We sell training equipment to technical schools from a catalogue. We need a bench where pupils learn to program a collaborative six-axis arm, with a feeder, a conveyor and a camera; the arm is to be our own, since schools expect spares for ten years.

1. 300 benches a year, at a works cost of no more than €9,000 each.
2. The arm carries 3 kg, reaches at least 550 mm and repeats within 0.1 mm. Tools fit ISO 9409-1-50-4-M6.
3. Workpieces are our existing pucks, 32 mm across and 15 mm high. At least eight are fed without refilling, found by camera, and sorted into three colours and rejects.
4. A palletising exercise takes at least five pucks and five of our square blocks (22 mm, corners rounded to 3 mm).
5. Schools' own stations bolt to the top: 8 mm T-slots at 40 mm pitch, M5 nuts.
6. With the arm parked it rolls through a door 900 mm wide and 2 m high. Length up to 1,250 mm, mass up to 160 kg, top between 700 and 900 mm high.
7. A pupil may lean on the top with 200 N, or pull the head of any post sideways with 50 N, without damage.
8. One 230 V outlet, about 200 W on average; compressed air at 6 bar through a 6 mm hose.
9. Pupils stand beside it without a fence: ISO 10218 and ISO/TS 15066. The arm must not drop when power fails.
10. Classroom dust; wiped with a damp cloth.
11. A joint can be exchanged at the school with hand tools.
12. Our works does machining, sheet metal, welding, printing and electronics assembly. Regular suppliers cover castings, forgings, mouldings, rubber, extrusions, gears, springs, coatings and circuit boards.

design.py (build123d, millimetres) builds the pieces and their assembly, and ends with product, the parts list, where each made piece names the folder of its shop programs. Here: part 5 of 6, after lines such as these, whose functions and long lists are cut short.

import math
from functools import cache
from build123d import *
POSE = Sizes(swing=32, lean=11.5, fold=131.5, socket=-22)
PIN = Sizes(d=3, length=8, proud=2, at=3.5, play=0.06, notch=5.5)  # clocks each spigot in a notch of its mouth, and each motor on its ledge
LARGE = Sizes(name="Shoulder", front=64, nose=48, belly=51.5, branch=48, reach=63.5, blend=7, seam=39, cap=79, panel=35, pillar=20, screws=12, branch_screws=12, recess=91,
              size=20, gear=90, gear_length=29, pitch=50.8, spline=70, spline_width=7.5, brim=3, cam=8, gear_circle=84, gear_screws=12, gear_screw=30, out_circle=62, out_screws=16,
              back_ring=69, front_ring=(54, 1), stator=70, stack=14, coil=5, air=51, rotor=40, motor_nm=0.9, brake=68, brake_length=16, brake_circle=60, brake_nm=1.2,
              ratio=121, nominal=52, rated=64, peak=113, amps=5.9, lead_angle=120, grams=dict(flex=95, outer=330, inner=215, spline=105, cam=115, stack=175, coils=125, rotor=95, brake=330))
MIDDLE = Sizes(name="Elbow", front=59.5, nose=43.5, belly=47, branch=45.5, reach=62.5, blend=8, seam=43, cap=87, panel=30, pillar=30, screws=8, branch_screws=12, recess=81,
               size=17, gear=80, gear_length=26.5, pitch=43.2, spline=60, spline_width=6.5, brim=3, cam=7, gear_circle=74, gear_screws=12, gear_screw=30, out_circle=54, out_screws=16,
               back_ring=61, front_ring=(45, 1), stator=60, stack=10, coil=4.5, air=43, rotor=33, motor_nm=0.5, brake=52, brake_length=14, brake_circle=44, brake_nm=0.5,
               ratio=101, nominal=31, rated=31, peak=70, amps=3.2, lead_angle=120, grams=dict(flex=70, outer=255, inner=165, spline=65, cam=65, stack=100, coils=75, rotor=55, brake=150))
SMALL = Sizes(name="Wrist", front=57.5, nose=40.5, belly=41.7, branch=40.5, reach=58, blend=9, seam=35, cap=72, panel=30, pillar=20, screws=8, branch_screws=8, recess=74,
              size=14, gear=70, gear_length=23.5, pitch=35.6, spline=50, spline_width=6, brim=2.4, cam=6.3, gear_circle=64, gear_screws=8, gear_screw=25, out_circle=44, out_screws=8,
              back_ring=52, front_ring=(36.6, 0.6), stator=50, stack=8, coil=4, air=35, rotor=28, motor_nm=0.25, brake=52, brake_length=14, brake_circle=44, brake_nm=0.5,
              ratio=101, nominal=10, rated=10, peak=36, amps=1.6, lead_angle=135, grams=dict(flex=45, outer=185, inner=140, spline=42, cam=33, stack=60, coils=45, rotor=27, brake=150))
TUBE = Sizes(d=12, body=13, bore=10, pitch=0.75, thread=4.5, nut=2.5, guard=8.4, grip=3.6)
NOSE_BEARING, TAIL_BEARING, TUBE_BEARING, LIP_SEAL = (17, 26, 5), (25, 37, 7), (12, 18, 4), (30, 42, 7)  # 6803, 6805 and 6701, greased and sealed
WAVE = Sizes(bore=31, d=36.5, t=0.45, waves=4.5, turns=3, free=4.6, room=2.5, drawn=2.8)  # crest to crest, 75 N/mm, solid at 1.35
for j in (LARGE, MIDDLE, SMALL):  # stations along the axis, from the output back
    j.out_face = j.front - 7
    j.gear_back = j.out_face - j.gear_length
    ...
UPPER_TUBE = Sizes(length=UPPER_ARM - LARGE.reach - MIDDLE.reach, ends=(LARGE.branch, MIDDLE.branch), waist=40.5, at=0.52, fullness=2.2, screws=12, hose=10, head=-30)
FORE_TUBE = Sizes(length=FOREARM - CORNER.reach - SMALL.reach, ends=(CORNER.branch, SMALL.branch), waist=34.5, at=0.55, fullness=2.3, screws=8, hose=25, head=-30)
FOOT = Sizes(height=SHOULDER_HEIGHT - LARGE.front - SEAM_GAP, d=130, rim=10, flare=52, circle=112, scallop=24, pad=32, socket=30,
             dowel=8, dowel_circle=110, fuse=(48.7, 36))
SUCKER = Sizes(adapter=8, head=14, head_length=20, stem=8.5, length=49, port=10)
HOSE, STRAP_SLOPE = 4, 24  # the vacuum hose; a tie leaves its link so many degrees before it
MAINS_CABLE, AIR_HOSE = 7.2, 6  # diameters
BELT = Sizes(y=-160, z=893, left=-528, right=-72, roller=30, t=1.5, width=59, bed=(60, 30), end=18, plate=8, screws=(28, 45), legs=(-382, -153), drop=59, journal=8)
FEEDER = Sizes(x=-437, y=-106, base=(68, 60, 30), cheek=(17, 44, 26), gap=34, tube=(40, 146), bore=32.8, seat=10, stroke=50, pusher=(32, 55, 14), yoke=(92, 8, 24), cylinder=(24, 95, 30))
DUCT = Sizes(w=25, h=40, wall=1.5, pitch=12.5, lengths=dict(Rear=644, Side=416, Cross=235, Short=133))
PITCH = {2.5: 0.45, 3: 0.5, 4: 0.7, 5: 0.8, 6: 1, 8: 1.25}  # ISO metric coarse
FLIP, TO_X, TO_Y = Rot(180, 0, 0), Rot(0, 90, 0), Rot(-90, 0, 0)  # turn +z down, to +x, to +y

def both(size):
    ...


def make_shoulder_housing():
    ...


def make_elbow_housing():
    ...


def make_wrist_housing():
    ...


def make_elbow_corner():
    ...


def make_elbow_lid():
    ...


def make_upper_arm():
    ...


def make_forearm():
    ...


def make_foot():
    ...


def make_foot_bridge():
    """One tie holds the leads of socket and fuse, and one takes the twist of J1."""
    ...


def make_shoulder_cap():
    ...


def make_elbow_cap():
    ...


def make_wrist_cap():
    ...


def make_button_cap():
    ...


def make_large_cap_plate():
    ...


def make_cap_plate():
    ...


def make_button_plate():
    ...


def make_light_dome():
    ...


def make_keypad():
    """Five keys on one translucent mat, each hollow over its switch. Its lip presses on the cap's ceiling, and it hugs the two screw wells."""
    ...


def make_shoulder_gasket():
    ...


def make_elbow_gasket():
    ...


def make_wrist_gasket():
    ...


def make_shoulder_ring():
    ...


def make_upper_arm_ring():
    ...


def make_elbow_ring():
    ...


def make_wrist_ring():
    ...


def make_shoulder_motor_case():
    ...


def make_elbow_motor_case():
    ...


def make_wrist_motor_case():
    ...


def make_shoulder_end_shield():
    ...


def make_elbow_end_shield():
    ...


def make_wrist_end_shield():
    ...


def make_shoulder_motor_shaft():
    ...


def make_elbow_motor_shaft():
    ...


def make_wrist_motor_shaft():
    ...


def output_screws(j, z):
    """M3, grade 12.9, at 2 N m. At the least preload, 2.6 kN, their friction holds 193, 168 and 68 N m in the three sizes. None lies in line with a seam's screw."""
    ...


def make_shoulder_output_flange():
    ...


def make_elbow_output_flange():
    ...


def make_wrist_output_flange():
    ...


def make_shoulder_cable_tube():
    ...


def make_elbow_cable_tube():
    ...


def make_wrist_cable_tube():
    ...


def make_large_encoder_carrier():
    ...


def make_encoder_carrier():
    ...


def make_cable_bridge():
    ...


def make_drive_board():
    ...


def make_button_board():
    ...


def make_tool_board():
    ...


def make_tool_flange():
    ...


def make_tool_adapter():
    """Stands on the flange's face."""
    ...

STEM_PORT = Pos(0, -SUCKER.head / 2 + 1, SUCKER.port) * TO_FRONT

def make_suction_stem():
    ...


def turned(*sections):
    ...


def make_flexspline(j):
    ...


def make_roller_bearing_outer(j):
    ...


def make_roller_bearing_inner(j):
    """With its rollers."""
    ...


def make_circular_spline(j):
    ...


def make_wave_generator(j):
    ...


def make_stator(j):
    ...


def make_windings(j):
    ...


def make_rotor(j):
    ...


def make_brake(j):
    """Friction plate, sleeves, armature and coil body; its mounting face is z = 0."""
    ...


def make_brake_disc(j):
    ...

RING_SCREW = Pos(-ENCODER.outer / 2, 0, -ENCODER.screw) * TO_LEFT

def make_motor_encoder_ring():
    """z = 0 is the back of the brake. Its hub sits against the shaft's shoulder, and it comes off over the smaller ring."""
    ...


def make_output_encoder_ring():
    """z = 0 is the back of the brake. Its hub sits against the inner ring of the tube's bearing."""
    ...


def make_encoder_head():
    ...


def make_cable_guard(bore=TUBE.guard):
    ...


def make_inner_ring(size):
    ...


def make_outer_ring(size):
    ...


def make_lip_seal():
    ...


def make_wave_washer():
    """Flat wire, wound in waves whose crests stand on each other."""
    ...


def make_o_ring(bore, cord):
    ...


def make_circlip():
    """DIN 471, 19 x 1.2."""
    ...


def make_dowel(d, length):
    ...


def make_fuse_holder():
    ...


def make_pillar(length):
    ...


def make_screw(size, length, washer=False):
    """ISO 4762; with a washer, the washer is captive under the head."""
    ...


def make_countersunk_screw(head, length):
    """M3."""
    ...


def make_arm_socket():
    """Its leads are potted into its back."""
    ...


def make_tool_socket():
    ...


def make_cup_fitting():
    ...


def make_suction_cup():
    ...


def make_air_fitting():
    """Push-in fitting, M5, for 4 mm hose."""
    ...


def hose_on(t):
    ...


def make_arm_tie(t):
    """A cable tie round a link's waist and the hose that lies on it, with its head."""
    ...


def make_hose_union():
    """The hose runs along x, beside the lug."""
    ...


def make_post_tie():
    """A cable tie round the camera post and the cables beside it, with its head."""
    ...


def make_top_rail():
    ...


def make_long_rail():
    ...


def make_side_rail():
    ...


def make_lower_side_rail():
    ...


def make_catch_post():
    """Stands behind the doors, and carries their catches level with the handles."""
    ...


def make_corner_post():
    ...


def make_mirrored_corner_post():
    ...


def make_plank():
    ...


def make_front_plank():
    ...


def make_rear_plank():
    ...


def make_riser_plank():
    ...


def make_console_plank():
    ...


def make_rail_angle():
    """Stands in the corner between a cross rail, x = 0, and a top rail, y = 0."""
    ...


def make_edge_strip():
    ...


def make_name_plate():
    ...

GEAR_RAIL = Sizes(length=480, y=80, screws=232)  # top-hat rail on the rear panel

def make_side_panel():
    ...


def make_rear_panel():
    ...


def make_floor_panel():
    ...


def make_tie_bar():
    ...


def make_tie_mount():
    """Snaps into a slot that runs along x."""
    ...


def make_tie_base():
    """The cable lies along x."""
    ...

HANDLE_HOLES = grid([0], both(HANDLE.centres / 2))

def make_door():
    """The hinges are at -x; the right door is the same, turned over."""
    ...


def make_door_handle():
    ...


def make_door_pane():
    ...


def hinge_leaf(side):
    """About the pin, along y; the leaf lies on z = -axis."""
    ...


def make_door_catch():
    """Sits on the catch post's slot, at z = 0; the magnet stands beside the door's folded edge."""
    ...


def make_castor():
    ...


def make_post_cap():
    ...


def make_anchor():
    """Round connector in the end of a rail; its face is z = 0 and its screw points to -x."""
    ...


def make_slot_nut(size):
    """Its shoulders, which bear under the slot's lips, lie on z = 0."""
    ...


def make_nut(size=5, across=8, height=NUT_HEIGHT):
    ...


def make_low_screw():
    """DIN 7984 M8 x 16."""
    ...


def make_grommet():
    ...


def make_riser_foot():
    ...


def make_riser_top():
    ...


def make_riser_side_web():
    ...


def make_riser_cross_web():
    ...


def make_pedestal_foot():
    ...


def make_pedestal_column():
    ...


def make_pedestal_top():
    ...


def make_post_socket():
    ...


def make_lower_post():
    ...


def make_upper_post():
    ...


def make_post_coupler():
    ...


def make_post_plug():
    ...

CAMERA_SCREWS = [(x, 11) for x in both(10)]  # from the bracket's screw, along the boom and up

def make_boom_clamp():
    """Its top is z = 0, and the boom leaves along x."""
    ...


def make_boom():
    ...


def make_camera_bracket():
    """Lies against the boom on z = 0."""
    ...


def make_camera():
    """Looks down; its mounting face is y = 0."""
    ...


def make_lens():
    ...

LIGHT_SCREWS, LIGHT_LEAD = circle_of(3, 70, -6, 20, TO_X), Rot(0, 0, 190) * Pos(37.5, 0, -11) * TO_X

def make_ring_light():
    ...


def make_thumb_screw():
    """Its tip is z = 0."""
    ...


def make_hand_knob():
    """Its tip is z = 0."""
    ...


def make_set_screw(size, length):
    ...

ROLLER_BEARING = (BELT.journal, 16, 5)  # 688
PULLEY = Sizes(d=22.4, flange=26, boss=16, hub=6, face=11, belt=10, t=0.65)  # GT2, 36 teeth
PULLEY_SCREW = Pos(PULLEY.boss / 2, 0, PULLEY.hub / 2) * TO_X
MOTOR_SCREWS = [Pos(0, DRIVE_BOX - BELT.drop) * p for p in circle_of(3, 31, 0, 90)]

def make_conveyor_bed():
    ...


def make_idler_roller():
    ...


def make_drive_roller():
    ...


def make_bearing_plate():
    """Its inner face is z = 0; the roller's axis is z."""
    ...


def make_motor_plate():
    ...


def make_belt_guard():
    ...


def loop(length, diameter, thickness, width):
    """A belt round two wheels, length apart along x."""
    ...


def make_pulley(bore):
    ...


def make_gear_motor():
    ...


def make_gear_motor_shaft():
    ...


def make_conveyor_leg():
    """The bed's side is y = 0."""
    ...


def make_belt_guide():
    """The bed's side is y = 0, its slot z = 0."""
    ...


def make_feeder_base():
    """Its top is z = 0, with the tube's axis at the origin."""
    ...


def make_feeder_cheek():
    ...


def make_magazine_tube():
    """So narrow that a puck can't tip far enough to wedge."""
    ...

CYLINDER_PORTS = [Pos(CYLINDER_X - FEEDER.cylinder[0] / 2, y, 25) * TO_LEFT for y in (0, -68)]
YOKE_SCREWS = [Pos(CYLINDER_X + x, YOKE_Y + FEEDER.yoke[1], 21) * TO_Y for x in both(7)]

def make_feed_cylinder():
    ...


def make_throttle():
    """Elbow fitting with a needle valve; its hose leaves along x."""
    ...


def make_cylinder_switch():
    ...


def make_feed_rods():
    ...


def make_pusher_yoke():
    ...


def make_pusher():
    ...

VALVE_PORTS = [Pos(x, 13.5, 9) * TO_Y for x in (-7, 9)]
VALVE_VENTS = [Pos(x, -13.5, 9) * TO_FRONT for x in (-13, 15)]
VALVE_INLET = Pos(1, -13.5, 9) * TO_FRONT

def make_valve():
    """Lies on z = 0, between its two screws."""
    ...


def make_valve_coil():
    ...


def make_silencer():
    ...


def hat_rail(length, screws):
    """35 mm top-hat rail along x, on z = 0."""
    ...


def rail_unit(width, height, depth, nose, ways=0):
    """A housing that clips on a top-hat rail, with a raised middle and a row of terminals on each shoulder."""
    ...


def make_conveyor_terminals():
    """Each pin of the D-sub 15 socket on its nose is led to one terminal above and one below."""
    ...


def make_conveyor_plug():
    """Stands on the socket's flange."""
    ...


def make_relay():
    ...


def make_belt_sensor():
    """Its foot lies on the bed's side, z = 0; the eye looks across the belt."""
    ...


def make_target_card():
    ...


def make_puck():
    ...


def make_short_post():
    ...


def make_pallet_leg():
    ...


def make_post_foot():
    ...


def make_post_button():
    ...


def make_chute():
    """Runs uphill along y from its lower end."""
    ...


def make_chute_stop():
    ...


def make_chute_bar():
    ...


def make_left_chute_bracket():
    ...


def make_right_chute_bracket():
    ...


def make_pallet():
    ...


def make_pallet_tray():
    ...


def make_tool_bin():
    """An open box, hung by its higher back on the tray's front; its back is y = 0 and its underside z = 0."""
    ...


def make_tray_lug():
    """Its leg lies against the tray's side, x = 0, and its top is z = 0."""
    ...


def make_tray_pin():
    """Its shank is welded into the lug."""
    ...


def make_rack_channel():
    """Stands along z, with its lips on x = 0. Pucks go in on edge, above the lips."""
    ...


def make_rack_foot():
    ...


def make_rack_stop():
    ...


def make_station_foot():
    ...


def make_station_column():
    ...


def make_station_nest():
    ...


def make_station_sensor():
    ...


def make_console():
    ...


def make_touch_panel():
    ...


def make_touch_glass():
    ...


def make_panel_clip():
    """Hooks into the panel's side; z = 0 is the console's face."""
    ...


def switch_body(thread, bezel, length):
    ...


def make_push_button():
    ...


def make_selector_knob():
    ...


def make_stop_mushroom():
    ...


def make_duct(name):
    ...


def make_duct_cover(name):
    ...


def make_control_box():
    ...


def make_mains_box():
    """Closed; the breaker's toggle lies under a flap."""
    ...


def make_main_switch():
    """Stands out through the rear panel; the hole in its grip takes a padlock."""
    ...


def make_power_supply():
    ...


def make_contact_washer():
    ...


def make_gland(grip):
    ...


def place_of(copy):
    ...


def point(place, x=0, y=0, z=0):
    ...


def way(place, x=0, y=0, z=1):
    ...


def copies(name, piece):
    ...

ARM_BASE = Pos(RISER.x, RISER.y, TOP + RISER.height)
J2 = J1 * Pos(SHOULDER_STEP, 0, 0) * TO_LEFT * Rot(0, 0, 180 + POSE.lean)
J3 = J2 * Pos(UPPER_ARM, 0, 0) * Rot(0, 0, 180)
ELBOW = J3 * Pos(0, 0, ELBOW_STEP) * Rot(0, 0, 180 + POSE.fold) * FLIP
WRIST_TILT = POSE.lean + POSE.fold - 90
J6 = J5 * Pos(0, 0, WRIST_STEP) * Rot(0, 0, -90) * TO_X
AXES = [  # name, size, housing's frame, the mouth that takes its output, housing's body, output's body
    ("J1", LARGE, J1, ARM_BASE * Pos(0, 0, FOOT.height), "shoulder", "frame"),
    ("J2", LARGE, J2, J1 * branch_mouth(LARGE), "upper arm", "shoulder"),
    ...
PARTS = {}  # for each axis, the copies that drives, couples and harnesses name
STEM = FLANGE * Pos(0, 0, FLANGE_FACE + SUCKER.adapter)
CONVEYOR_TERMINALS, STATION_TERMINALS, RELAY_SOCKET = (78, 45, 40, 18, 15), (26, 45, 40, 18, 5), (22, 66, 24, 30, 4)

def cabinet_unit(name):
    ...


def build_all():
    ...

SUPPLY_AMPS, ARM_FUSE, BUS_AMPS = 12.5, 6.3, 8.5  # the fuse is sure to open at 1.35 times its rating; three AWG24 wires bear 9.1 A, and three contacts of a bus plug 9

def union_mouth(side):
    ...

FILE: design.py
def vacuum_hose():
    """The hose's moving part. From the union it makes a loop behind the shoulder, runs up the back of the upper arm, over the elbow and down the forearm, under both ties, and loops to the tool.
    From hold to hold it is 620, 430 and 400 mm long; pulled taut, the taught points need 350, 370 and 335 at most.
    It lets J1 and J6 go half a turn each way from home, and J4 and J5 a quarter; while this tool is on, the control box's limits are set to that."""
    upper, fore = (place_of(f"{name} tie-1") * Pos(hose_on(t)) for name, t in (("Upper arm", UPPER_TUBE), ("Forearm", FORE_TUBE)))
    union, port = union_mouth(TO_X), STEM * STEM_PORT * Pos(0, 0, 15)
    by = lambda body, frame, at, toward: [body, point(frame, *at), way(frame, *Vector(toward).normalized())]
    tied = lambda body, place: [[body, point(place, z=z), way(place)] for z in both(6)]
    through = [["frame", point(union), way(union)], by("frame", ARM_BASE, (50, 105, 20), (1, 0.1, 0.6)), by("shoulder", ARM_BASE, (62, 108, 100), (-1, 0, 0.6)),
               by("shoulder", ARM_BASE, (-70, 90, 115), (-1, -0.5, 0.1)), by("upper arm", J2, (35, -85, 0), (1, 0.55, -0.3)), *tied("upper arm", upper), by("upper arm", J3, (10, 68, 20), (-1, 0, 0.7)),
               by("forearm", ELBOW, (-62, 30, 40), (0.5, 1, -0.4)), by("forearm", ELBOW, (-5, 59, 21), (1, 0, -0.3)), by("forearm", ELBOW, (52, 47, 5), (1, -0.2, -0.1)), *tied("forearm", fore),
               by("forearm", ELBOW, (204, 48, 55), (1, 0.35, 0.6)), by("wrist 2", J6, (52, 67, 22), (0, 0.4, 1)), by("wrist 2", J6, (23, 114, 117), (-0.5, -0.1, 1)), ["tool", point(port), way(port, z=-1)]]
    return {"d": HOSE, "finish": "#e4e4e0 plastic", "through": through}


LENGTHS = {  # free lengths of the runs, mm
    **{f"J{k} motor": 95 if k < 3 else 90 for k in range(1, 7)}, **{f"J{k} brake": 60 if k < 4 else 55 for k in range(1, 7)}, **{f"J{k} encoder": (50, 50, 45, 38, 38, 38)[k - 1] for k in range(1, 7)},
    "Base inlet": [55, 48, 23], "Base to J1": [48, 212, 14], "J1 to J2": [18, 245, 14], "J2 to J3": [18, 350, 18], "J3 to J4": [14, 445, 18], "J4 to J5": [14, 218, 18], "J5 to J6": [14, 218, 18],
    "J6 to tool": [18, 185, 80], "Tool socket": 60, "Button panel": 50,
    "Mains": [145, 245], "Control box cord": [280, 200], "Supply cord": 115, "Earth feed": 115, "Panel earth": 125, "Frame earth": 230, "Supply lead": 230,
    "PLC feed": 155, "Safety feed": 125, "Safety status": 290, "Switch feed": 155, "Ejector lead": [225, 80], "Ejector lead cores": [115, 175], "Dump valve lead": 140, "Dump valve lead cores": [90, 140],
    "Stop to control box": [360, 185], "PLC network": 330, "Control box network": [420, 185], "Arm cable": [470, 230, 615, 195], "Air inlet": [145, 390], "Air to dump valve": 90,
    "Air to valve": [385, 395, 275], "Vacuum hose": [540, 158], "Panel network": [180, 700, 255], "Keys": [220, 520, 120], "Key tails": [100, 65, 90, 240], "Keys cores": [160, 165, 235], "Emergency stop": [300, 600, 245],
    "Panel feed": [215, 450, 275], "Conveyor cable": [420, 600, 140], "Conveyor cable cores": [210, 155, 155, 290], "Magazine sensor lead": 270, "Rest switch lead": 270, "Stroke switch lead": 235,
    "Valve lead": 180, "Relay wires": [70, 34, 45], "Belt motor lead": 235, "Belt motor lead cores": [80, 75], "Belt sensor lead": 290, "Hose to return": 115, "Hose to push": 200,
    "Station sensor lead": 145, "Station cable": 495, "Field cable": [895, 325, 375, 125], "Field cable cores": [145, 150],
    "Camera": [205, 125, 67, 102, 110, 115, 140, 140, 540, 355, 53, 420], "Camera USB": [215, 280, 400, 225],
}


CAST, ALLOY, PROFILE, SHEET, STAINLESS = "aluminium A356", "aluminium 6061-T6", "aluminium 6063-T6", "steel DC01", "stainless steel 304"
GREY_PAINT, WHITE_PAINT, ANODISED = "#9ea4ab paint", "#eeeeec paint", "#17181b paint"  # the last is black anodising
WHITE, GREY, BLUE, BLACK, DARK, DUCT_GREY = "#eeeeec plastic", "#9ea4ab plastic", "#12308f plastic", "#17181b plastic", "#3a3d42 plastic", "#b5b7b6 plastic"
MAINS_BOX_NAME = "closed distribution box 230 V, class II, with lockable main switch, RCBO C6 30 mA and two appliance outlets"
PAYLOAD, ARM_GRAMS, BENCH_GRAMS = 3, 16500, 121000  # the bench with its control box is an estimate


def made(folder, material, finish="aluminium", **words):
    return {"folder": folder, "material": material, "finish": finish, **words}


def standard(name):
    return {"bought": name}


def bought(name, material, grams, finish="steel", **words):
    return {"bought": name, "material": material, "grams": grams, "finish": finish, **words}


def male(d, start, end, pitch=None):
    return {"male": True, "d": d, "pitch": pitch or PITCH[d], "from": [0, 0, start], "to": [0, 0, end]}


def female(d, place, depth, pitch=None):
    return {"male": False, "d": d, "pitch": pitch or PITCH[d], "from": point(place), "to": point(place, z=-depth)}


def tube_thread(j):
    return male(TUBE.d, j.tube_front, j.tube_front - TUBE.thread, TUBE.pitch)


def pillar(length):
    return bought(f"male-female hexagon standoff M3 x {length}, brass", "brass", round(0.2 * length, 1), "nickel", threads=[male(3, 0, -5), female(3, Pos(0, 0, length), min(length - 1.5, 8))])


def washer_screw(size, length):
    return bought(f"socket cap screw M{size} x {length} with captive washer, A2", "stainless steel", round(2 + 0.13 * length, 1), "stainless steel", threads=[male(size, 0, 1 - length)])


def brake_name(j):
    return f"spring-applied hollow brake {j.brake_nm} N m, 48 V 5 W, {j.brake} x {j.brake_length}"


def joint_units(j):
    """The motor and the gear of one joint size, as their makers sell them."""
    motor = f"frameless torque motor {j.stator} x {j.stack}, bore {j.rotor}, 48 V, {j.motor_nm} N m"
    gear = f"strain wave reducer, hat type with crossed roller bearing, size {j.size}, {j.ratio - 1} to 1, {j.nominal} N m"
    return {f"{j.name} stator": bought(motor, "steel", j.grams["stack"]),
            f"{j.name} stator windings": bought(motor, "copper", j.grams["coils"], "copper"),
            f"{j.name} rotor": bought(motor, "steel", j.grams["rotor"], "nickel"),
            f"{j.name} flexspline": bought(gear, "steel", j.grams["flex"]),
            f"{j.name} crossed roller bearing outer ring": bought(gear, "steel", j.grams["outer"]),
            f"{j.name} crossed roller bearing inner ring": bought(gear, "steel", j.grams["inner"], threads=[female(3, p, 8) for p in output_screws(j, j.out_face - j.spline_width)]),
            f"{j.name} circular spline": bought(gear, "steel", j.grams["spline"]),
            f"{j.name} wave generator": bought(gear, "steel", j.grams["cam"]),
            f"{j.name} flexspline O-ring": standard(f"ORING {j.back_ring}x1.5"),
            f"{j.name} output O-ring": standard("ORING {}x{}".format(*j.front_ring))}


def hinge(name, fixed, moving, frame, **words):
    return {"name": name, "type": "hinge", "on": fixed, "moves": moving, "at": point(frame), "axis": way(frame), **words}


def arm_axes():
    """Joints, couples and drives of the six axes."""
    joints, couples, drives = [], [], []
    for (axis, j, frame, _, fixed, output), angle, limit, speed in zip(AXES, AXIS_ANGLES, AXIS_LIMITS, AXIS_SPEEDS):
        parts, housing_moves = PARTS[axis], j is LARGE
        parent, child = (output, fixed) if housing_moves else (fixed, output)
        joints += [hinge(axis, parent, child, frame, range=[-limit - angle, limit - angle]), hinge(f"{axis} rotor", fixed, f"{axis} rotor", frame)]
        couples.append({"follows": f"{axis} rotor", "drive": axis, "ratio": -j.ratio if housing_moves else j.ratio, "between": [parts.cam, parts.flexspline if housing_moves else parts.spline], "unit": True})
        drives.append({"joint": axis, "by": [parts.stator, parts.magnets], "rated": j.rated, "peak": j.peak, "speed": speed, "brake": True})
    return joints, couples, drives


AXIS_ANGLES = (-POSE.swing, POSE.lean, POSE.fold, WRIST_TILT, -90, -POSE.socket)
AXIS_LIMITS, AXIS_SPEEDS = (360, 360, 155, 360, 360, 360), (180, 180, 223, 223, 223, 223)
DOOR_SWING, BELT_RUN = 155, 880  # the belt motor turns so far to bring a puck from the feeder to the belt sensor
STOPS = {name: {f"J{k}": angle for k, angle in enumerate(angles, 1)} for name, angles in {
    "home": (0, 0, 0, 0, 0, 0), "over belt": (9.5, 0.9, -14.3, -13.4, 0, -10), "belt": (9.5, 9.8, -9.2, 0.6, 0, -10), "raised": (-24, -25, -13, -38, 15, 20),
    "over pallet": (-59.4, -10.7, -17.1, -27.8, 0, 45), "pallet": (-59.4, -4.6, -9.5, -14.1, 0, 45)}.items()}

if __name__ == "__main__":
    build_all()
    assembly = Compound(children=[
        *copies("Foot", make_foot()),  # Foot
        *copies("Shoulder housing", make_shoulder_housing()),  # Shoulder housing
        *copies("Elbow housing", make_elbow_housing()),  # Elbow housing
        *copies("Wrist housing", make_wrist_housing()),  # Wrist housing
        *copies("Upper arm", make_upper_arm()),  # Upper arm
        *copies("Elbow corner", make_elbow_corner()),  # Elbow corner
        *copies("Forearm", make_forearm()),  # Forearm
        *copies("Shoulder cap", make_shoulder_cap()),  # Shoulder cap
        *copies("Elbow cap", make_elbow_cap()),  # Elbow cap
        *copies("Wrist cap", make_wrist_cap()),  # Wrist cap
        *copies("Button cap", make_button_cap()),  # Button cap
        *copies("Elbow lid", make_elbow_lid()),  # Elbow lid
        *copies("Large cap plate", make_large_cap_plate()),  # Large cap plate
        *copies("Cap plate", make_cap_plate()),  # Cap plate
        *copies("White cap plate", make_cap_plate()),  # White cap plate
        *copies("Button plate", make_button_plate()),  # Button plate
        *copies("Light dome", make_light_dome()),  # Light dome
        *copies("Keypad", make_keypad()),  # Keypad
        *copies("Shoulder gasket", make_shoulder_gasket()),  # Shoulder gasket
        *copies("Elbow gasket", make_elbow_gasket()),  # Elbow gasket
        *copies("Wrist gasket", make_wrist_gasket()),  # Wrist gasket
        *copies("Shoulder ring", make_shoulder_ring()),  # Shoulder ring
        *copies("Upper arm ring", make_upper_arm_ring()),  # Upper arm ring
        *copies("Elbow ring", make_elbow_ring()),  # Elbow ring
        *copies("Wrist ring", make_wrist_ring()),  # Wrist ring
        *copies("Grey wrist ring", make_wrist_ring()),  # Grey wrist ring
        *copies("Shoulder motor case", make_shoulder_motor_case()),  # Shoulder motor case
        *copies("Elbow motor case", make_elbow_motor_case()),  # Elbow motor case
        *copies("Wrist motor case", make_wrist_motor_case()),  # Wrist motor case
        *copies("Shoulder end shield", make_shoulder_end_shield()),  # Shoulder end shield
        *copies("Elbow end shield", make_elbow_end_shield()),  # Elbow end shield
        *copies("Wrist end shield", make_wrist_end_shield()),  # Wrist end shield
        *copies("Shoulder motor shaft", make_shoulder_motor_shaft()),  # Shoulder motor shaft
        *copies("Elbow motor shaft", make_elbow_motor_shaft()),  # Elbow motor shaft
        *copies("Wrist motor shaft", make_wrist_motor_shaft()),  # Wrist motor shaft
        *copies("Shoulder output flange", make_shoulder_output_flange()),  # Shoulder output flange
        *copies("Elbow output flange", make_elbow_output_flange()),  # Elbow output flange
        *copies("Wrist output flange", make_wrist_output_flange()),  # Wrist output flange
        *copies("Shoulder cable tube", make_shoulder_cable_tube()),  # Shoulder cable tube
        *copies("Elbow cable tube", make_elbow_cable_tube()),  # Elbow cable tube
        *copies("Wrist cable tube", make_wrist_cable_tube()),  # Wrist cable tube
        *copies("Shoulder stator", make_stator(LARGE)),  # Shoulder stator
        *copies("Elbow stator", make_stator(MIDDLE)),  # Elbow stator
        *copies("Wrist stator", make_stator(SMALL)),  # Wrist stator
        *copies("Shoulder stator windings", make_windings(LARGE)),  # Shoulder stator windings
        *copies("Elbow stator windings", make_windings(MIDDLE)),  # Elbow stator windings
        *copies("Wrist stator windings", make_windings(SMALL)),  # Wrist stator windings
        *copies("Shoulder rotor", make_rotor(LARGE)),  # Shoulder rotor
        *copies("Elbow rotor", make_rotor(MIDDLE)),  # Elbow rotor
        *copies("Wrist rotor", make_rotor(SMALL)),  # Wrist rotor
        *copies("Shoulder flexspline", make_flexspline(LARGE)),  # Shoulder flexspline
        *copies("Elbow flexspline", make_flexspline(MIDDLE)),  # Elbow flexspline
        *copies("Wrist flexspline", make_flexspline(SMALL)),  # Wrist flexspline
        *copies("Shoulder crossed roller bearing outer ring", make_roller_bearing_outer(LARGE)),  # Shoulder crossed roller bearing outer ring
        *copies("Elbow crossed roller bearing outer ring", make_roller_bearing_outer(MIDDLE)),  # Elbow crossed roller bearing outer ring
        *copies("Wrist crossed roller bearing outer ring", make_roller_bearing_outer(SMALL)),  # Wrist crossed roller bearing outer ring
        *copies("Shoulder crossed roller bearing inner ring", make_roller_bearing_inner(LARGE)),  # Shoulder crossed roller bearing inner ring
        *copies("Elbow crossed roller bearing inner ring", make_roller_bearing_inner(MIDDLE)),  # Elbow crossed roller bearing inner ring
        *copies("Wrist crossed roller bearing inner ring", make_roller_bearing_inner(SMALL)),  # Wrist crossed roller bearing inner ring
        *copies("Shoulder circular spline", make_circular_spline(LARGE)),  # Shoulder circular spline
        *copies("Elbow circular spline", make_circular_spline(MIDDLE)),  # Elbow circular spline
        *copies("Wrist circular spline", make_circular_spline(SMALL)),  # Wrist circular spline
        *copies("Shoulder wave generator", make_wave_generator(LARGE)),  # Shoulder wave generator
        *copies("Elbow wave generator", make_wave_generator(MIDDLE)),  # Elbow wave generator
        *copies("Wrist wave generator", make_wave_generator(SMALL)),  # Wrist wave generator
        *copies("Shoulder flexspline O-ring", make_o_ring(LARGE.back_ring, 1.5)),  # Shoulder flexspline O-ring
        *copies("Elbow flexspline O-ring", make_o_ring(MIDDLE.back_ring, 1.5)),  # Elbow flexspline O-ring
        *copies("Wrist flexspline O-ring", make_o_ring(SMALL.back_ring, 1.5)),  # Wrist flexspline O-ring
        *copies("Shoulder output O-ring", make_o_ring(*LARGE.front_ring)),  # Shoulder output O-ring
        *copies("Elbow output O-ring", make_o_ring(*MIDDLE.front_ring)),  # Elbow output O-ring
        *copies("Wrist output O-ring", make_o_ring(*SMALL.front_ring)),  # Wrist output O-ring
        *copies("Large encoder carrier", make_large_encoder_carrier()),  # Large encoder carrier
        *copies("Encoder carrier", make_encoder_carrier()),  # Encoder carrier
        *copies("Large brake", make_brake(LARGE)),  # Large brake
        *copies("Large brake disc", make_brake_disc(LARGE)),  # Large brake disc
        *copies("Brake", make_brake(SMALL)),  # Brake
        *copies("Brake disc", make_brake_disc(SMALL)),  # Brake disc
        *copies("Nose bearing inner ring", make_inner_ring(NOSE_BEARING)),  # Nose bearing inner ring
        *copies("Nose bearing outer ring", make_outer_ring(NOSE_BEARING)),  # Nose bearing outer ring
        *copies("Tail bearing inner ring", make_inner_ring(TAIL_BEARING)),  # Tail bearing inner ring
        *copies("Tail bearing outer ring", make_outer_ring(TAIL_BEARING)),  # Tail bearing outer ring
        *copies("Tube bearing inner ring", make_inner_ring(TUBE_BEARING)),  # Tube bearing inner ring
        *copies("Tube bearing outer ring", make_outer_ring(TUBE_BEARING)),  # Tube bearing outer ring
        *copies("Shaft seal", make_lip_seal()),  # Shaft seal
        *copies("Wave washer", make_wave_washer()),  # Wave washer
        *copies("Circlip", make_circlip()),  # Circlip
        *copies("Motor encoder ring", make_motor_encoder_ring()),  # Motor encoder ring
        *copies("Output encoder ring", make_output_encoder_ring()),  # Output encoder ring
        *copies("Encoder read head", make_encoder_head()),  # Encoder read head
        *copies("Cable guard", make_cable_guard()),  # Cable guard
        *copies("Cable grip", make_cable_guard(TUBE.grip)),  # Cable grip
        *copies("Cable bridge", make_cable_bridge()),  # Cable bridge
        *copies("Foot bridge", make_foot_bridge()),  # Foot bridge
        *copies("Thread-locked tube nut", make_nut(TUBE.d, 15, TUBE.nut)),  # Thread-locked tube nut
        *copies("Clocking pin", make_dowel(PIN.d, PIN.length)),  # Clocking pin
        *copies("Foot dowel", make_dowel(FOOT.dowel, 2 * FOOT.dowel)),  # Foot dowel
        *copies("Fuse holder", make_fuse_holder()),  # Fuse holder
        *copies("Drive board", make_drive_board()),  # Drive board
        *copies("Button board", make_button_board()),  # Button board
        *copies("Tool board", make_tool_board()),  # Tool board
        *copies("Arm socket", make_arm_socket()),  # Arm socket
        *copies("Tool socket", make_tool_socket()),  # Tool socket
        *copies("Tool flange", make_tool_flange()),  # Tool flange
        *copies("Tool adapter", make_tool_adapter()),  # Tool adapter
        *copies("Suction stem", make_suction_stem()),  # Suction stem
        *copies("Suction cup fitting", make_cup_fitting()),  # Suction cup fitting
        *copies("Suction cup", make_suction_cup()),  # Suction cup
        *copies("Air fitting", make_air_fitting()),  # Air fitting
        *copies("Post tie", make_post_tie()),  # Post tie
        *copies("Hose union", make_hose_union()),  # Hose union
        *copies("Upper arm tie", make_arm_tie(UPPER_TUBE)),  # Upper arm tie
        *copies("Forearm tie", make_arm_tie(FORE_TUBE)),  # Forearm tie
        *copies("Corner post", make_corner_post()),  # Corner post
        *copies("Mirrored corner post", make_mirrored_corner_post()),  # Mirrored corner post
        *copies("Top rail", make_top_rail()),  # Top rail
        *copies("Long rail", make_long_rail()),  # Long rail
        *copies("Side rail", make_side_rail()),  # Side rail
        *copies("Lower side rail", make_lower_side_rail()),  # Lower side rail
        *copies("Catch post", make_catch_post()),  # Catch post
        *copies("Tie bar", make_tie_bar()),  # Tie bar
        *copies("Tie mount", make_tie_mount()),  # Tie mount
        *copies("Tie base", make_tie_base()),  # Tie base
        *copies("Plank", make_plank()),  # Plank
        *copies("Front plank", make_front_plank()),  # Front plank
        *copies("Console plank", make_console_plank()),  # Console plank
        *copies("Rear plank", make_rear_plank()),  # Rear plank
        *copies("Riser plank", make_riser_plank()),  # Riser plank
        *copies("Rail angle", make_rail_angle()),  # Rail angle
        *copies("Edge strip", make_edge_strip()),  # Edge strip
        *copies("Name plate", make_name_plate()),  # Name plate
        *copies("Side panel", make_side_panel()),  # Side panel
        *copies("Rear panel", make_rear_panel()),  # Rear panel
        *copies("Floor panel", make_floor_panel()),  # Floor panel
        *copies("Door", make_door()),  # Door
        *copies("Door pane", make_door_pane()),  # Door pane
        *copies("Door handle", make_door_handle()),  # Door handle
        *copies("Hinge door leaf", hinge_leaf(1)),  # Hinge door leaf
        *copies("Hinge post leaf", hinge_leaf(-1)),  # Hinge post leaf
        *copies("Door catch", make_door_catch()),  # Door catch
        *copies("Castor", make_castor()),  # Castor
        *copies("Post cap", make_post_cap()),  # Post cap
        *copies("Anchor", make_anchor()),  # Anchor
        *copies("Grommet", make_grommet()),  # Grommet
        *copies("Cabinet rail", hat_rail(GEAR_RAIL.length, both(GEAR_RAIL.screws))),  # Cabinet rail

        *copies("Mains box", make_mains_box()),  # Mains box
        *copies("Main switch", make_main_switch()),  # Main switch
        *copies("Supply terminals", cabinet_unit("Supply terminals")),  # Supply terminals
        *copies("Dump valve", cabinet_unit("Dump valve")),  # Dump valve
        *copies("Earth terminal", cabinet_unit("Earth terminal")),  # Earth terminal
        *copies("Air unit", cabinet_unit("Air unit")),  # Air unit
        *copies("Power supply", make_power_supply()),  # Power supply
        *copies("PLC", cabinet_unit("PLC")),  # PLC
        *copies("Safety relay", cabinet_unit("Safety relay")),  # Safety relay
        *copies("Network switch", cabinet_unit("Network switch")),  # Network switch
        *copies("Control box", make_control_box()),  # Control box
        *copies("Cable gland", make_gland(MAINS_CABLE)),  # Cable gland
        *copies("Hose gland", make_gland(AIR_HOSE)),  # Hose gland
        *copies("Gland nut", make_nut(16, 22, 5)),  # Gland nut
        *copies("Rear duct", make_duct("Rear")),  # Rear duct
        *copies("Side duct", make_duct("Side")),  # Side duct
        *copies("Cross duct", make_duct("Cross")),  # Cross duct
        *copies("Short duct", make_duct("Short")),  # Short duct
        *copies("Rear duct cover", make_duct_cover("Rear")),  # Rear duct cover
        *copies("Side duct cover", make_duct_cover("Side")),  # Side duct cover
        *copies("Cross duct cover", make_duct_cover("Cross")),  # Cross duct cover
        *copies("Short duct cover", make_duct_cover("Short")),  # Short duct cover
        *copies("Riser foot", make_riser_foot()),  # Riser foot
        *copies("Riser top", make_riser_top()),  # Riser top
        *copies("Riser side web", make_riser_side_web()),  # Riser side web
        *copies("Riser cross web", make_riser_cross_web()),  # Riser cross web
        *copies("Pedestal foot", make_pedestal_foot()),  # Pedestal foot
        *copies("Pedestal column", make_pedestal_column()),  # Pedestal column
        *copies("Pedestal top", make_pedestal_top()),  # Pedestal top
        *copies("Post socket", make_post_socket()),  # Post socket
        *copies("Lower post", make_lower_post()),  # Lower post
        *copies("Upper post", make_upper_post()),  # Upper post
        *copies("Post coupler", make_post_coupler()),  # Post coupler
        *copies("Post plug", make_post_plug()),  # Post plug
        *copies("Boom clamp", make_boom_clamp()),  # Boom clamp
        *copies("Boom", make_boom()),  # Boom
        *copies("Camera bracket", make_camera_bracket()),  # Camera bracket
        *copies("Hand knob", make_hand_knob()),  # Hand knob
        *copies("Camera", make_camera()),  # Camera
        *copies("Lens", make_lens()),  # Lens
        *copies("Ring light", make_ring_light()),  # Ring light
        *copies("Thumb screw", make_thumb_screw()),  # Thumb screw
        *copies("Conveyor bed", make_conveyor_bed()),  # Conveyor bed
        *copies("Idler roller", make_idler_roller()),  # Idler roller
        *copies("Drive roller", make_drive_roller()),  # Drive roller
        *copies("Bearing plate", make_bearing_plate()),  # Bearing plate
        *copies("Motor plate", make_motor_plate()),  # Motor plate
        *copies("Belt guard", make_belt_guard()),  # Belt guard
        *copies("Conveyor leg", make_conveyor_leg()),  # Conveyor leg
        *copies("Belt guide", make_belt_guide()),  # Belt guide
        *copies("Roller bearing inner ring", make_inner_ring(ROLLER_BEARING)),  # Roller bearing inner ring
        *copies("Roller bearing outer ring", make_outer_ring(ROLLER_BEARING)),  # Roller bearing outer ring
        *copies("Conveyor belt", loop(BELT.right - BELT.left, BELT.roller, BELT.t, BELT.width)),  # Conveyor belt
        *copies("Timing belt", loop(BELT.drop, PULLEY.d, PULLEY.t, PULLEY.belt)),  # Timing belt
        *copies("Motor pulley", make_pulley(6)),  # Motor pulley
        *copies("Roller pulley", make_pulley(BELT.journal)),  # Roller pulley
        *copies("Belt motor", make_gear_motor()),  # Belt motor
        *copies("Belt motor shaft", make_gear_motor_shaft()),  # Belt motor shaft
        *copies("Conveyor rail", hat_rail(160, both(70))),  # Conveyor rail
        *copies("Conveyor terminals", make_conveyor_terminals()),  # Conveyor terminals
        *copies("Relay socket", rail_unit(*RELAY_SOCKET)),  # Relay socket
        *copies("Relay", make_relay()),  # Relay
        *copies("Conveyor plug", make_conveyor_plug()),  # Conveyor plug
        *copies("Belt sensor", make_belt_sensor()),  # Belt sensor
        *copies("Valve", make_valve()),  # Valve
        *copies("Valve coil", make_valve_coil()),  # Valve coil
        *copies("Silencer", make_silencer()),  # Silencer
        *copies("Feeder base", make_feeder_base()),  # Feeder base
        *copies("Feeder cheek", make_feeder_cheek()),  # Feeder cheek
        *copies("Magazine tube", make_magazine_tube()),  # Magazine tube
        *copies("Magazine sensor", make_station_sensor()),  # Magazine sensor
        *copies("Pusher yoke", make_pusher_yoke()),  # Pusher yoke
        *copies("Pusher", make_pusher()),  # Pusher
        *copies("Feed cylinder", make_feed_cylinder()),  # Feed cylinder
        *copies("Feed cylinder rods", make_feed_rods()),  # Feed cylinder rods
        *copies("Throttle", make_throttle()),  # Throttle
        *copies("Cylinder switch", make_cylinder_switch()),  # Cylinder switch
        *copies("Target card", make_target_card()),  # Target card
        *copies("Green puck", make_puck()),  # Green puck
        *copies("Yellow puck", make_puck()),  # Yellow puck
        *copies("Red puck", make_puck()),  # Red puck
        *copies("Short post", make_short_post()),  # Short post
        *copies("Pallet leg", make_pallet_leg()),  # Pallet leg
        *copies("Post foot", make_post_foot()),  # Post foot
        *copies("Post button", make_post_button()),  # Post button
        *copies("Chute", make_chute()),  # Chute
        *copies("Chute stop", make_chute_stop()),  # Chute stop
        *copies("Chute bar", make_chute_bar()),  # Chute bar
        *copies("Left chute bracket", make_left_chute_bracket()),  # Left chute bracket
        *copies("Right chute bracket", make_right_chute_bracket()),  # Right chute bracket
        *copies("Pallet", make_pallet()),  # Pallet
        *copies("Pallet tray", make_pallet_tray()),  # Pallet tray
        *copies("Tool bin", make_tool_bin()),  # Tool bin
        *copies("Tray lug", make_tray_lug()),  # Tray lug
        *copies("Tray pin", make_tray_pin()),  # Tray pin
        *copies("Rack foot", make_rack_foot()),  # Rack foot
        *copies("Rack channel", make_rack_channel()),  # Rack channel
        *copies("Rack stop", make_rack_stop()),  # Rack stop
        *copies("Station foot", make_station_foot()),  # Station foot
        *copies("Station column", make_station_column()),  # Station column
        *copies("Station nest", make_station_nest()),  # Station nest
        *copies("Station sensor", make_station_sensor()),  # Station sensor
        *copies("Station rail", hat_rail(50, [0])),  # Station rail
        *copies("Station terminals", rail_unit(*STATION_TERMINALS)),  # Station terminals
        *copies("Console", make_console()),  # Console
        *copies("Touch panel", make_touch_panel()),  # Touch panel
        *copies("Touch glass", make_touch_glass()),  # Touch glass
        *copies("Panel clip", make_panel_clip()),  # Panel clip
        *copies("Selector", turned(switch_body(22, 29, 40))),  # Selector
        *copies("Selector knob", make_selector_knob()),  # Selector knob
        *copies("Push button", make_push_button()),  # Push button
        *copies("Emergency stop", turned(switch_body(22, 29, 40))),  # Emergency stop
        *copies("Emergency stop mushroom", make_stop_mushroom()),  # Emergency stop mushroom
        *copies("Pillar M3x6", make_pillar(6)),  # Pillar M3x6
        *copies("Pillar M3x12", make_pillar(12)),  # Pillar M3x12
        *copies("Pillar M3x16", make_pillar(16)),  # Pillar M3x16
        *copies("Screw M3x5", make_screw(3, 5)),  # Screw M3x5
        *copies("Screw M3x6", make_screw(3, 6)),  # Screw M3x6
        *copies("Screw M3x20", make_screw(3, 20)),  # Screw M3x20
        *copies("Screw M3x8", make_screw(3, 8)),  # Screw M3x8
        *copies("Screw M3x10", make_screw(3, 10)),  # Screw M3x10
        *copies("Screw M3x16", make_screw(3, 16)),  # Screw M3x16
        *copies("Screw M3x25", make_screw(3, 25)),  # Screw M3x25
        *copies("Screw M4x8", make_screw(4, 8)),  # Screw M4x8
        *copies("Screw M4x10", make_screw(4, 10)),  # Screw M4x10
        *copies("Screw M4x12", make_screw(4, 12)),  # Screw M4x12
        *copies("Screw M4x16", make_screw(4, 16)),  # Screw M4x16
        *copies("Screw M4x25", make_screw(4, 25)),  # Screw M4x25
        *copies("Screw M5x8", make_screw(5, 8)),  # Screw M5x8
        *copies("Screw M5x10", make_screw(5, 10)),  # Screw M5x10
        *copies("Screw M5x12", make_screw(5, 12)),  # Screw M5x12
        *copies("Screw M5x16", make_screw(5, 16)),  # Screw M5x16
        *copies("Screw M5x20", make_screw(5, 20)),  # Screw M5x20
        *copies("Screw M5x35", make_screw(5, 35)),  # Screw M5x35
        *copies("Screw M6x16", make_screw(6, 16)),  # Screw M6x16
        *copies("Screw M6x20", make_screw(6, 20)),  # Screw M6x20
        *copies("Screw M8x45", make_screw(8, 45)),  # Screw M8x45
        *copies("Thread-locked screw M2.5x12", make_screw(2.5, 12)),  # Thread-locked screw M2.5x12
        *copies("Thread-locked screw M3x8", make_screw(3, 8)),  # Thread-locked screw M3x8
        *copies("Thread-locked screw M3x20", make_screw(3, 20)),  # Thread-locked screw M3x20
        *copies("Thread-locked screw M3x25", make_screw(3, 25)),  # Thread-locked screw M3x25
        *copies("Thread-locked screw M3x30", make_screw(3, 30)),  # Thread-locked screw M3x30
        *copies("Washer screw M5x12", make_screw(5, 12, True)),  # Washer screw M5x12
        *copies("Washer screw M5x20", make_screw(5, 20, True)),  # Washer screw M5x20
        *copies("Thread-locked countersunk screw M3x6", make_countersunk_screw(6.72, 6)),  # Thread-locked countersunk screw M3x6
        *copies("Seam screw M3x12", make_countersunk_screw(5.5, 12)),  # Seam screw M3x12
        *copies("Low screw M8x16", make_low_screw()),  # Low screw M8x16
        *copies("Set screw M3x4", make_set_screw(3, 4)),  # Set screw M3x4
        *copies("Thread-locked set screw M3x4", make_set_screw(3, 4)),  # Thread-locked set screw M3x4
        *copies("Set screw M4x16", make_set_screw(4, 16)),  # Set screw M4x16
        *copies("Set screw M6x6", make_set_screw(6, 6)),  # Set screw M6x6
        *copies("Earth stud M5x16", make_screw(5, 16)),  # Earth stud M5x16
        *copies("Contact washer", make_contact_washer()),  # Contact washer
        *copies("Earth screw M5x12", make_screw(5, 12)),  # Earth screw M5x12
        *copies("Earth nut M5", make_nut()),  # Earth nut M5
        *copies("Nut M5", make_nut()),  # Nut M5
        *copies("Weld nut M5", make_nut(5, 9, 4)),  # Weld nut M5
        *copies("Ring nut M19", make_nut(19, 23, 3)),  # Ring nut M19
        *copies("Ring nut M22", make_nut(22, 27, 4)),  # Ring nut M22
        *copies("Slot nut M4", make_slot_nut(4)),  # Slot nut M4
        *copies("Slot nut M5", make_slot_nut(5)),  # Slot nut M5
    ])

    arm_joints, arm_couples, arm_drives = arm_axes()
    product = {
        "name": "Collaborative arm training workstation",
        "yearly": 300,
        "pieces": {
            # Arm: castings and covers
            "Foot": made("foot", CAST, GREY_PAINT),
            "Shoulder housing": made("shoulder_housing", CAST, GREY_PAINT),
            "Elbow housing": made("elbow_housing", CAST, GREY_PAINT),
            "Wrist housing": made("wrist_housing", CAST, WHITE_PAINT),
            "Upper arm": made("upper_arm", CAST, GREY_PAINT),
            "Elbow corner": made("elbow_corner", CAST, WHITE_PAINT),
            "Forearm": made("forearm", CAST, WHITE_PAINT),
            "Shoulder cap": made("shoulder_cap", "ABS", WHITE),
            "Elbow cap": made("elbow_cap", "ABS", WHITE),
            "Wrist cap": made("wrist_cap", "ABS", GREY),
            "Button cap": made("button_cap", "ABS", GREY),
            "Elbow lid": made("elbow_lid", "ABS", WHITE),
            "Large cap plate": made("large_cap_plate", "ABS", WHITE),
            "Cap plate": made("cap_plate", "ABS", GREY),
            "White cap plate": made("cap_plate", "ABS", WHITE),
            "Button plate": made("button_plate", "ABS", GREY),
            "Light dome": made("light_dome", "PC", BLACK),
            "Keypad": made("keypad", "silicone", "#3a3d42 plastic"),  # smoked, so that the lamps shine through its windows
            "Shoulder gasket": made("shoulder_gasket", "foam", GREY),
            "Elbow gasket": made("elbow_gasket", "foam", GREY),
            "Wrist gasket": made("wrist_gasket", "foam", GREY),
            "Shoulder ring": made("shoulder_ring", "silicone", BLUE),
            "Upper arm ring": made("upper_arm_ring", "silicone", BLUE),
            "Elbow ring": made("elbow_ring", "silicone", BLUE),
            "Wrist ring": made("wrist_ring", "silicone", BLUE),
            "Grey wrist ring": made("wrist_ring", "silicone", "#d5d7d9 plastic"),
            # Arm: joints
            "Shoulder motor case": made("shoulder_motor_case", ALLOY),
            "Elbow motor case": made("elbow_motor_case", ALLOY),
            "Wrist motor case": made("wrist_motor_case", ALLOY),
            "Shoulder end shield": made("shoulder_end_shield", ALLOY),
            "Elbow end shield": made("elbow_end_shield", ALLOY),
            "Wrist end shield": made("wrist_end_shield", ALLOY),
            "Shoulder motor shaft": made("shoulder_motor_shaft", "steel C45", "steel"),
            "Elbow motor shaft": made("elbow_motor_shaft", "steel C45", "steel"),
            "Wrist motor shaft": made("wrist_motor_shaft", "steel C45", "steel"),
            "Shoulder output flange": made("shoulder_output_flange", ALLOY),
            "Elbow output flange": made("elbow_output_flange", ALLOY),
            "Wrist output flange": made("wrist_output_flange", ALLOY),
            "Shoulder cable tube": made("shoulder_cable_tube", STAINLESS, "stainless steel", threads=[tube_thread(LARGE)]),
            "Elbow cable tube": made("elbow_cable_tube", STAINLESS, "stainless steel", threads=[tube_thread(MIDDLE)]),
            "Wrist cable tube": made("wrist_cable_tube", STAINLESS, "stainless steel", threads=[tube_thread(SMALL)]),
            "Large encoder carrier": made("large_encoder_carrier", ALLOY),
            "Encoder carrier": made("encoder_carrier", ALLOY),
            "Large brake": bought(brake_name(LARGE), "steel", LARGE.grams["brake"], "blackened steel"),
            "Large brake disc": bought(brake_name(LARGE), "friction lining", 12, "#6b5a45 plastic"),
            "Brake": bought(brake_name(SMALL), "steel", SMALL.grams["brake"], "blackened steel"),
            "Brake disc": bought(brake_name(SMALL), "friction lining", 4, "#6b5a45 plastic"),
            "Nose bearing inner ring": standard("BEARING 6803"),
            "Nose bearing outer ring": standard("BEARING 6803"),
            "Tail bearing inner ring": standard("BEARING 6805"),
            "Tail bearing outer ring": standard("BEARING 6805"),
            "Tube bearing inner ring": bought("thin-section ball bearing 6701, 12 x 18 x 4", "steel", 1),
            "Tube bearing outer ring": bought("thin-section ball bearing 6701, 12 x 18 x 4", "steel", 2),
            "Shaft seal": bought("radial shaft seal 30 x 42 x 7, NBR", "rubber NBR", 7, "black rubber"),
            "Wave washer": bought(f"crest-to-crest wave spring for bearing 37 mm, {WAVE.bore} x {WAVE.d} x {WAVE.t}, {WAVE.turns} turns, free height {WAVE.free}, 157 N at {WAVE.room}", "spring steel", 3, "blackened steel", flexible=True),
            "Circlip": bought("shaft circlip DIN 471 19 x 1.2", "spring steel", 1.2, "blackened steel", flexible=True),
            "Motor encoder ring": bought("magnetic encoder ring 34 mm on set screw hub, bore 21, 64 poles", "steel", 26, "blackened steel", threads=[female(3, RING_SCREW, 6.5)]),
            "Output encoder ring": bought("magnetic encoder ring 20 mm on hub, bore 12, nonius track", "steel", 5, "blackened steel"),
            "Encoder read head": bought("dual absolute magnetic encoder read head 56 mm, 19 bit, 3.3 V, SPI", "FR4", 9, "#14532d plastic"),
            "Cable guard": bought("edge guard bush for 10 mm tube, rubber", "rubber", 0.3, "black rubber"),
            "Cable grip": bought("slit strain relief bush for 10 mm tube, grips 3.6 to 4.5 mm, rubber", "rubber", 0.5, "black rubber"),
            "Cable bridge": made("cable_bridge", "aluminium 5052-H32"),
            "Foot bridge": made("foot_bridge", "aluminium 5052-H32"),
            "Fuse holder": bought(f"sealed panel fuse holder M12 x 1, 16 A, with ceramic fuse 5 x 20, {ARM_FUSE} A, time-lag to UL 248-14, 125 V DC", "PBT", 7, BLACK, threads=[male(12, 0, -9, 1)]),
            "Drive board": made("drive_board", "FR4", "green"),
            "Button board": made("button_board", "FR4", "green"),
            "Tool board": made("tool_board", "FR4", "green"),
            "Arm socket": bought("M23 panel socket, 12 pins, 8 A, thread M20 x 1.5, with potted PTFE leads", "brass", 45, "nickel", threads=[male(20, 0, -9, 1.5)]),
            "Tool socket": bought("M8 panel socket, 8 pins, 1.5 A, thread M8 x 0.5", "brass", 6, "nickel", threads=[male(8, 0, -8, 0.5)]),
            # Arm: tool
            "Tool flange": made("tool_flange", ALLOY),
            "Tool adapter": made("tool_adapter", ALLOY, threads=[female(6, Pos(0, 0, SUCKER.adapter), SUCKER.adapter + 4)]),
            "Suction stem": made("suction_stem", ALLOY, threads=[male(6, -2, -10)]),
            "Suction cup fitting": bought("vacuum bellows cup 7 mm with M5 fitting", "brass", 2, "nickel", threads=[male(5, 0, -4.5)]),
            "Suction cup": bought("vacuum bellows cup 7 mm with M5 fitting", "rubber NBR", 0.3, "black rubber"),
            "Air fitting": bought("push-in fitting M5, for 4 mm hose", "brass", 4, "nickel", threads=[male(5, 0, -3.5)]),
            "Post tie": bought("cable tie 3.6 x 150, black", "PA6", 0.5, BLACK, flexible=True),
            "Hose union": bought("push-in union for 4 mm hose, with mounting lug", "POM", 4, BLACK),
            "Upper arm tie": bought("cable tie 4.8 x 370, natural", "PA6", 1.9, WHITE, flexible=True),
            "Forearm tie": bought("cable tie 4.8 x 300, natural", "PA6", 1.5, WHITE, flexible=True),
            # Bench
            "Corner post": made("corner_post", PROFILE),
            "Mirrored corner post": made("mirrored_corner_post", PROFILE),
            "Top rail": made("top_rail", PROFILE),
            "Long rail": made("long_rail", PROFILE),
            "Side rail": made("side_rail", PROFILE),
            "Lower side rail": made("lower_side_rail", PROFILE),
            "Catch post": made("catch_post", PROFILE),
            "Tie bar": made("tie_bar", "aluminium 5052-H32"),
            "Tie mount": bought("cable tie mount for profile, slot 8, 18 x 18", "PA6", 2.5, BLACK),
            "Tie base": bought("self-adhesive cable tie base 25 x 25", "PA6", 1.5, WHITE),
            "Plank": made("plank", PROFILE),
            "Front plank": made("front_plank", PROFILE),
            "Console plank": made("console_plank", PROFILE),
            "Rear plank": made("rear_plank", PROFILE),
            "Riser plank": made("riser_plank", PROFILE),
            "Rail angle": made("rail_angle", STAINLESS, "stainless steel"),
            "Edge strip": made("edge_strip", "ABS", BLACK),
            "Name plate": made("name_plate", "aluminium 5052-H32"),
            "Side panel": made("side_panel", SHEET, WHITE_PAINT),
            "Rear panel": made("rear_panel", SHEET, WHITE_PAINT),
            "Floor panel": made("floor_panel", SHEET, WHITE_PAINT),
            "Door": made("door", SHEET, WHITE_PAINT),
            "Door pane": made("door_pane", "acrylic", "#8a6a48 plastic"),
            "Door handle": bought("bow handle 10 mm, 96 centres, M4", "aluminium", 29, "aluminium", threads=[female(4, p * FLIP, 10) for p in HANDLE_HOLES]),
            "Hinge door leaf": bought("cabinet hinge 50 x 40, zinc die-cast", "zinc", 22, "chrome"),
            "Hinge post leaf": bought("cabinet hinge 50 x 40, zinc die-cast", "zinc", 30, "chrome"),
            "Door catch": bought("magnetic door catch for slot 8, 40 x 20, 4 kg", "PA6", 25, BLACK),
            "Castor": bought("levelling castor 90 high, stud M8, 250 kg, foot wound down", "aluminium", 450, "#dcd8cc paint", threads=[male(8, 15, 0)]),
            "Post cap": bought("end cap for profile 40 x 40", "PA6", 5, BLACK),
            "Anchor": bought("anchor connector for profile, slot 8, 18 mm", "zinc", 25, "zinc"),
            "Grommet": bought("desk grommet for 50 mm hole", "TPE", 14, "black rubber"),
            "Cabinet rail": bought(f"top-hat rail 35 x 7.5, {GEAR_RAIL.length} long", "steel", 160, "zinc steel"),
            "Mains box": bought(MAINS_BOX_NAME, "PC", 950, "#c9c9c4 plastic"),
            "Main switch": bought(MAINS_BOX_NAME, "PA6", 40, "#d3202f plastic"),
            "Supply terminals": bought("potential distributor for top-hat rail, 2 potentials with 24 ways each, 2.5 mm2, 15 A", "PA6", 190, "#4c8a4a plastic"),
            "Dump valve": bought("3/2 soft-start and dump valve, shut and venting when off, 24 V 2.5 W, for top-hat rail", "aluminium", 190, DARK),
            "Earth terminal": bought("earth terminal for top-hat rail, 4 ways, 2.5 mm2", "PA6", 25, "#5aa02c plastic"),
            "Air unit": bought("air regulator with hand shut-off, vacuum ejector and 24 V valve, 6 bar, -70 kPa, for top-hat rail", "aluminium", 280, DARK),
            "Power supply": bought("sealed power supply 230 V to 24 V, 2.5 A, 60 W, class II, with leads", "PC", 400, DARK),
            "PLC": bought("compact PLC 24 V, 14 inputs, 10 transistor outputs 0.5 A, Ethernet", "PC", 420, "#4f5b66 plastic"),
            "Safety relay": bought("two-channel safety relay 24 V, monitored reset, 4 contacts 6 A, status output", "PA6", 190, "#e0b400 plastic"),
            "Network switch": bought("Ethernet switch 24 V, 5 ports", "steel", 260, "dark grey paint"),
            "Control box": bought("robot control box 230 V, 48 V 12.5 A out, 345 x 345 x 145, with mounting flanges", "steel", 9500, WHITE_PAINT),
            "Cable gland": bought("cable gland M16, clamps 5 to 10 mm", "PA6", 9, BLACK, threads=[male(16, 0, -8, 1.5)]),
            "Hose gland": bought("cable gland M16, clamps 3 to 7 mm", "PA6", 9, BLACK, threads=[male(16, 0, -8, 1.5)]),
            "Gland nut": bought("lock nut M16 x 1.5 for cable gland", "PA6", 2, BLACK, threads=[female(16, Pos(0, 0, 5), 5, 1.5)]),
            "Rear duct": bought(f"slotted wiring duct 25 x 40, {DUCT.lengths['Rear']} long", "PVC", round(0.17 * DUCT.lengths["Rear"]), DUCT_GREY),
            "Side duct": bought(f"slotted wiring duct 25 x 40, {DUCT.lengths['Side']} long", "PVC", round(0.17 * DUCT.lengths["Side"]), DUCT_GREY),
            "Cross duct": bought(f"slotted wiring duct 25 x 40, {DUCT.lengths['Cross']} long", "PVC", round(0.17 * DUCT.lengths["Cross"]), DUCT_GREY),
            "Short duct": bought(f"slotted wiring duct 25 x 40, {DUCT.lengths['Short']} long", "PVC", round(0.17 * DUCT.lengths["Short"]), DUCT_GREY),
            "Rear duct cover": bought(f"cover for wiring duct 25, {DUCT.lengths['Rear']} long", "PVC", round(0.07 * DUCT.lengths["Rear"]), DUCT_GREY),
            "Side duct cover": bought(f"cover for wiring duct 25, {DUCT.lengths['Side']} long", "PVC", round(0.07 * DUCT.lengths["Side"]), DUCT_GREY),
            "Cross duct cover": bought(f"cover for wiring duct 25, {DUCT.lengths['Cross']} long", "PVC", round(0.07 * DUCT.lengths["Cross"]), DUCT_GREY),
            "Short duct cover": bought(f"cover for wiring duct 25, {DUCT.lengths['Short']} long", "PVC", round(0.07 * DUCT.lengths["Short"]), DUCT_GREY),
            # Riser and camera stand
            "Riser foot": made("riser_foot", ALLOY),
            "Riser top": made("riser_top", ALLOY),
            "Riser side web": made("riser_side_web", ALLOY),
            "Riser cross web": made("riser_cross_web", ALLOY),
            "Pedestal foot": made("pedestal_foot", ALLOY),
            "Pedestal column": made("pedestal_column", PROFILE),
            "Pedestal top": made("pedestal_top", ALLOY),
            "Post socket": made("post_socket", ALLOY, ANODISED),
            "Lower post": made("lower_post", STAINLESS, "chrome"),
            "Upper post": made("upper_post", STAINLESS, "chrome"),
            "Post coupler": made("post_coupler", ALLOY),
            "Post plug": bought("round tube plug 25 x 2", "LDPE", 4, BLACK),
            "Boom clamp": made("boom_clamp", ALLOY, ANODISED),
            "Boom": made("boom", ALLOY, ANODISED),
            "Camera bracket": made("camera_bracket", ALLOY, ANODISED),
            "Hand knob": bought("star knob 30 with stud M6 x 10", "PA6", 14, BLACK, threads=[male(6, 10, 0)]),
            "Camera": bought("industrial camera 29 x 29 x 30, 5 megapixel, USB 3, C-mount", "aluminium", 80, ANODISED, threads=[female(3, Pos(x, 0, z) * TO_Y, 5) for x, z in CAMERA_SCREWS] + [female(25.4, Pos(0, -14.5, -14) * FLIP, 13, 0.794)]),
            "Lens": bought("C-mount lens 12 mm", "aluminium", 65, ANODISED, threads=[male(25.4, 4, 0, 0.794)]),
            "Ring light": bought("LED ring light 70 mm, white, 24 V 4 W", "aluminium", 120, ANODISED, threads=[female(3, p, 17) for p in LIGHT_SCREWS]),
            "Thumb screw": bought("knurled thumb screw M3 x 23", "stainless steel", 3, "stainless steel", threads=[male(3, 23, 0)]),
            # Conveyor and feeder
            "Conveyor bed": made("conveyor_bed", PROFILE),
            "Idler roller": made("idler_roller", ALLOY),
            "Drive roller": made("drive_roller", ALLOY),
            "Bearing plate": made("bearing_plate", ALLOY),
            "Motor plate": made("motor_plate", ALLOY),
            "Belt guard": made("belt_guard", STAINLESS, "stainless steel"),
            "Conveyor leg": made("conveyor_leg", STAINLESS, "stainless steel"),
            "Belt guide": made("belt_guide", STAINLESS, "stainless steel"),
            "Roller bearing inner ring": standard("BEARING 688"),
            "Roller bearing outer ring": standard("BEARING 688"),
            "Conveyor belt": bought("endless flat conveyor belt 59 x 1.5, PVC on fabric", "rubber", 100, "black rubber"),
            "Timing belt": bought("timing belt GT2, 10 wide, 190 long", "rubber", 4, "black rubber"),
            "Motor pulley": bought("timing pulley GT2, 36 teeth, bore 6", "aluminium", 16, "aluminium", threads=[female(3, PULLEY_SCREW, 5)]),
            "Roller pulley": bought("timing pulley GT2, 36 teeth, bore 8", "aluminium", 15, "aluminium", threads=[female(3, PULLEY_SCREW, 4)]),
            "Belt motor": bought("DC spur gear motor 37 x 55, 24 V 0.4 A, 60 rpm, 0.5 N m", "steel", 185, "zinc steel", threads=[female(3, Pos(0, BELT.drop) * p, 5) for p in MOTOR_SCREWS]),
            "Belt motor shaft": bought("DC spur gear motor 37 x 55, 24 V 0.4 A, 60 rpm, 0.5 N m", "steel", 6),
            "Conveyor rail": bought("top-hat rail 35 x 7.5, 160 long", "steel", 53, "zinc steel"),
            "Conveyor plug": bought("D-sub 15 plug with black hood", "ABS", 18, BLACK),
            "Conveyor terminals": bought("interface module for top-hat rail, D-sub 15 socket, two screw terminals to each pin, 24 V, 2 A", "PA6", 120, "#c9c9c4 plastic"),
            "Relay socket": bought("plug-in relay 24 V, 2 changeover contacts 5 A, on rail socket", "PA6", 35, BLACK),
            "Relay": bought("plug-in relay 24 V, 2 changeover contacts 5 A, on rail socket", "PC", 35, "#d9764a plastic"),
            "Belt sensor": bought("diffuse photoelectric sensor on bracket, 24 V, PNP", "PBT", 25, BLACK),
            "Valve": bought("5/2 solenoid valve M5, 24 V 2.5 W, with plug", "aluminium", 70, "aluminium", threads=[female(5, p, 4) for p in VALVE_PORTS + VALVE_VENTS + [VALVE_INLET]]),
            "Valve coil": bought("5/2 solenoid valve M5, 24 V 2.5 W, with plug", "PA6", 50, BLACK),
            "Silencer": bought("sintered silencer M5", "brass", 2, "brass", threads=[male(5, 0, -3.5)]),
            "Feeder base": made("feeder_base", ALLOY),
            "Feeder cheek": made("feeder_cheek", ALLOY),
            "Magazine tube": made("magazine_tube", "acrylic", "clear"),
            "Magazine sensor": bought("diffuse photoelectric sensor M6, 24 V, PNP, range 25 mm", "PBT", 4, BLACK, threads=[male(6, 0, -7)]),
            "Pusher yoke": made("pusher_yoke", ALLOY),
            "Pusher": made("pusher", ALLOY),
            "Feed cylinder": bought(f"twin-rod air cylinder, bore 10, stroke {FEEDER.stroke}", "aluminium", 130, "aluminium", threads=[female(5, p, 5) for p in CYLINDER_PORTS]),
            "Feed cylinder rods": bought(f"twin-rod air cylinder, bore 10, stroke {FEEDER.stroke}", "steel", 55, "chrome", threads=[female(3, p * Pos(0, 0, -FEEDER.yoke[1]), 8) for p in YOKE_SCREWS]),
            "Throttle": bought("one-way throttle, elbow, M5, for 4 mm hose", "brass", 7, "#d9d9d4 plastic", threads=[male(5, 0, -3.5)]),
            "Cylinder switch": bought("reed switch with groove clamp, 2 wires, 24 V", "PBT", 0.6, "#d9d9d4 plastic"),
            "Target card": bought("calibration target, paper on card, 100 x 68", "card", 6, "#e6e2e4 paint", prop=True),
            "Green puck": made("puck", "acetal (POM)", "#1f8a4c plastic"),
            "Yellow puck": made("puck", "acetal (POM)", "#d6b429 plastic"),
            "Red puck": made("puck", "acetal (POM)", "#b3262d plastic"),
            # Stations and console
            "Short post": made("short_post", STAINLESS, "stainless steel"),
            "Pallet leg": made("pallet_leg", STAINLESS, "stainless steel"),
            "Post foot": made("post_foot", STAINLESS, "stainless steel"),
            "Post button": made("post_button", STAINLESS, "stainless steel"),
            "Chute": made("chute", STAINLESS, "stainless steel"),
            "Chute stop": made("chute_stop", STAINLESS, "stainless steel"),
            "Chute bar": made("chute_bar", STAINLESS, "stainless steel"),
            "Left chute bracket": made("left_chute_bracket", STAINLESS, "stainless steel"),
            "Right chute bracket": made("right_chute_bracket", STAINLESS, "stainless steel"),
            "Pallet": made("pallet", ALLOY, ANODISED),
            "Pallet tray": made("pallet_tray", STAINLESS, "stainless steel"),
            "Tool bin": made("tool_bin", SHEET, "#17181b paint"),
            "Tray lug": made("tray_lug", STAINLESS, "stainless steel"),
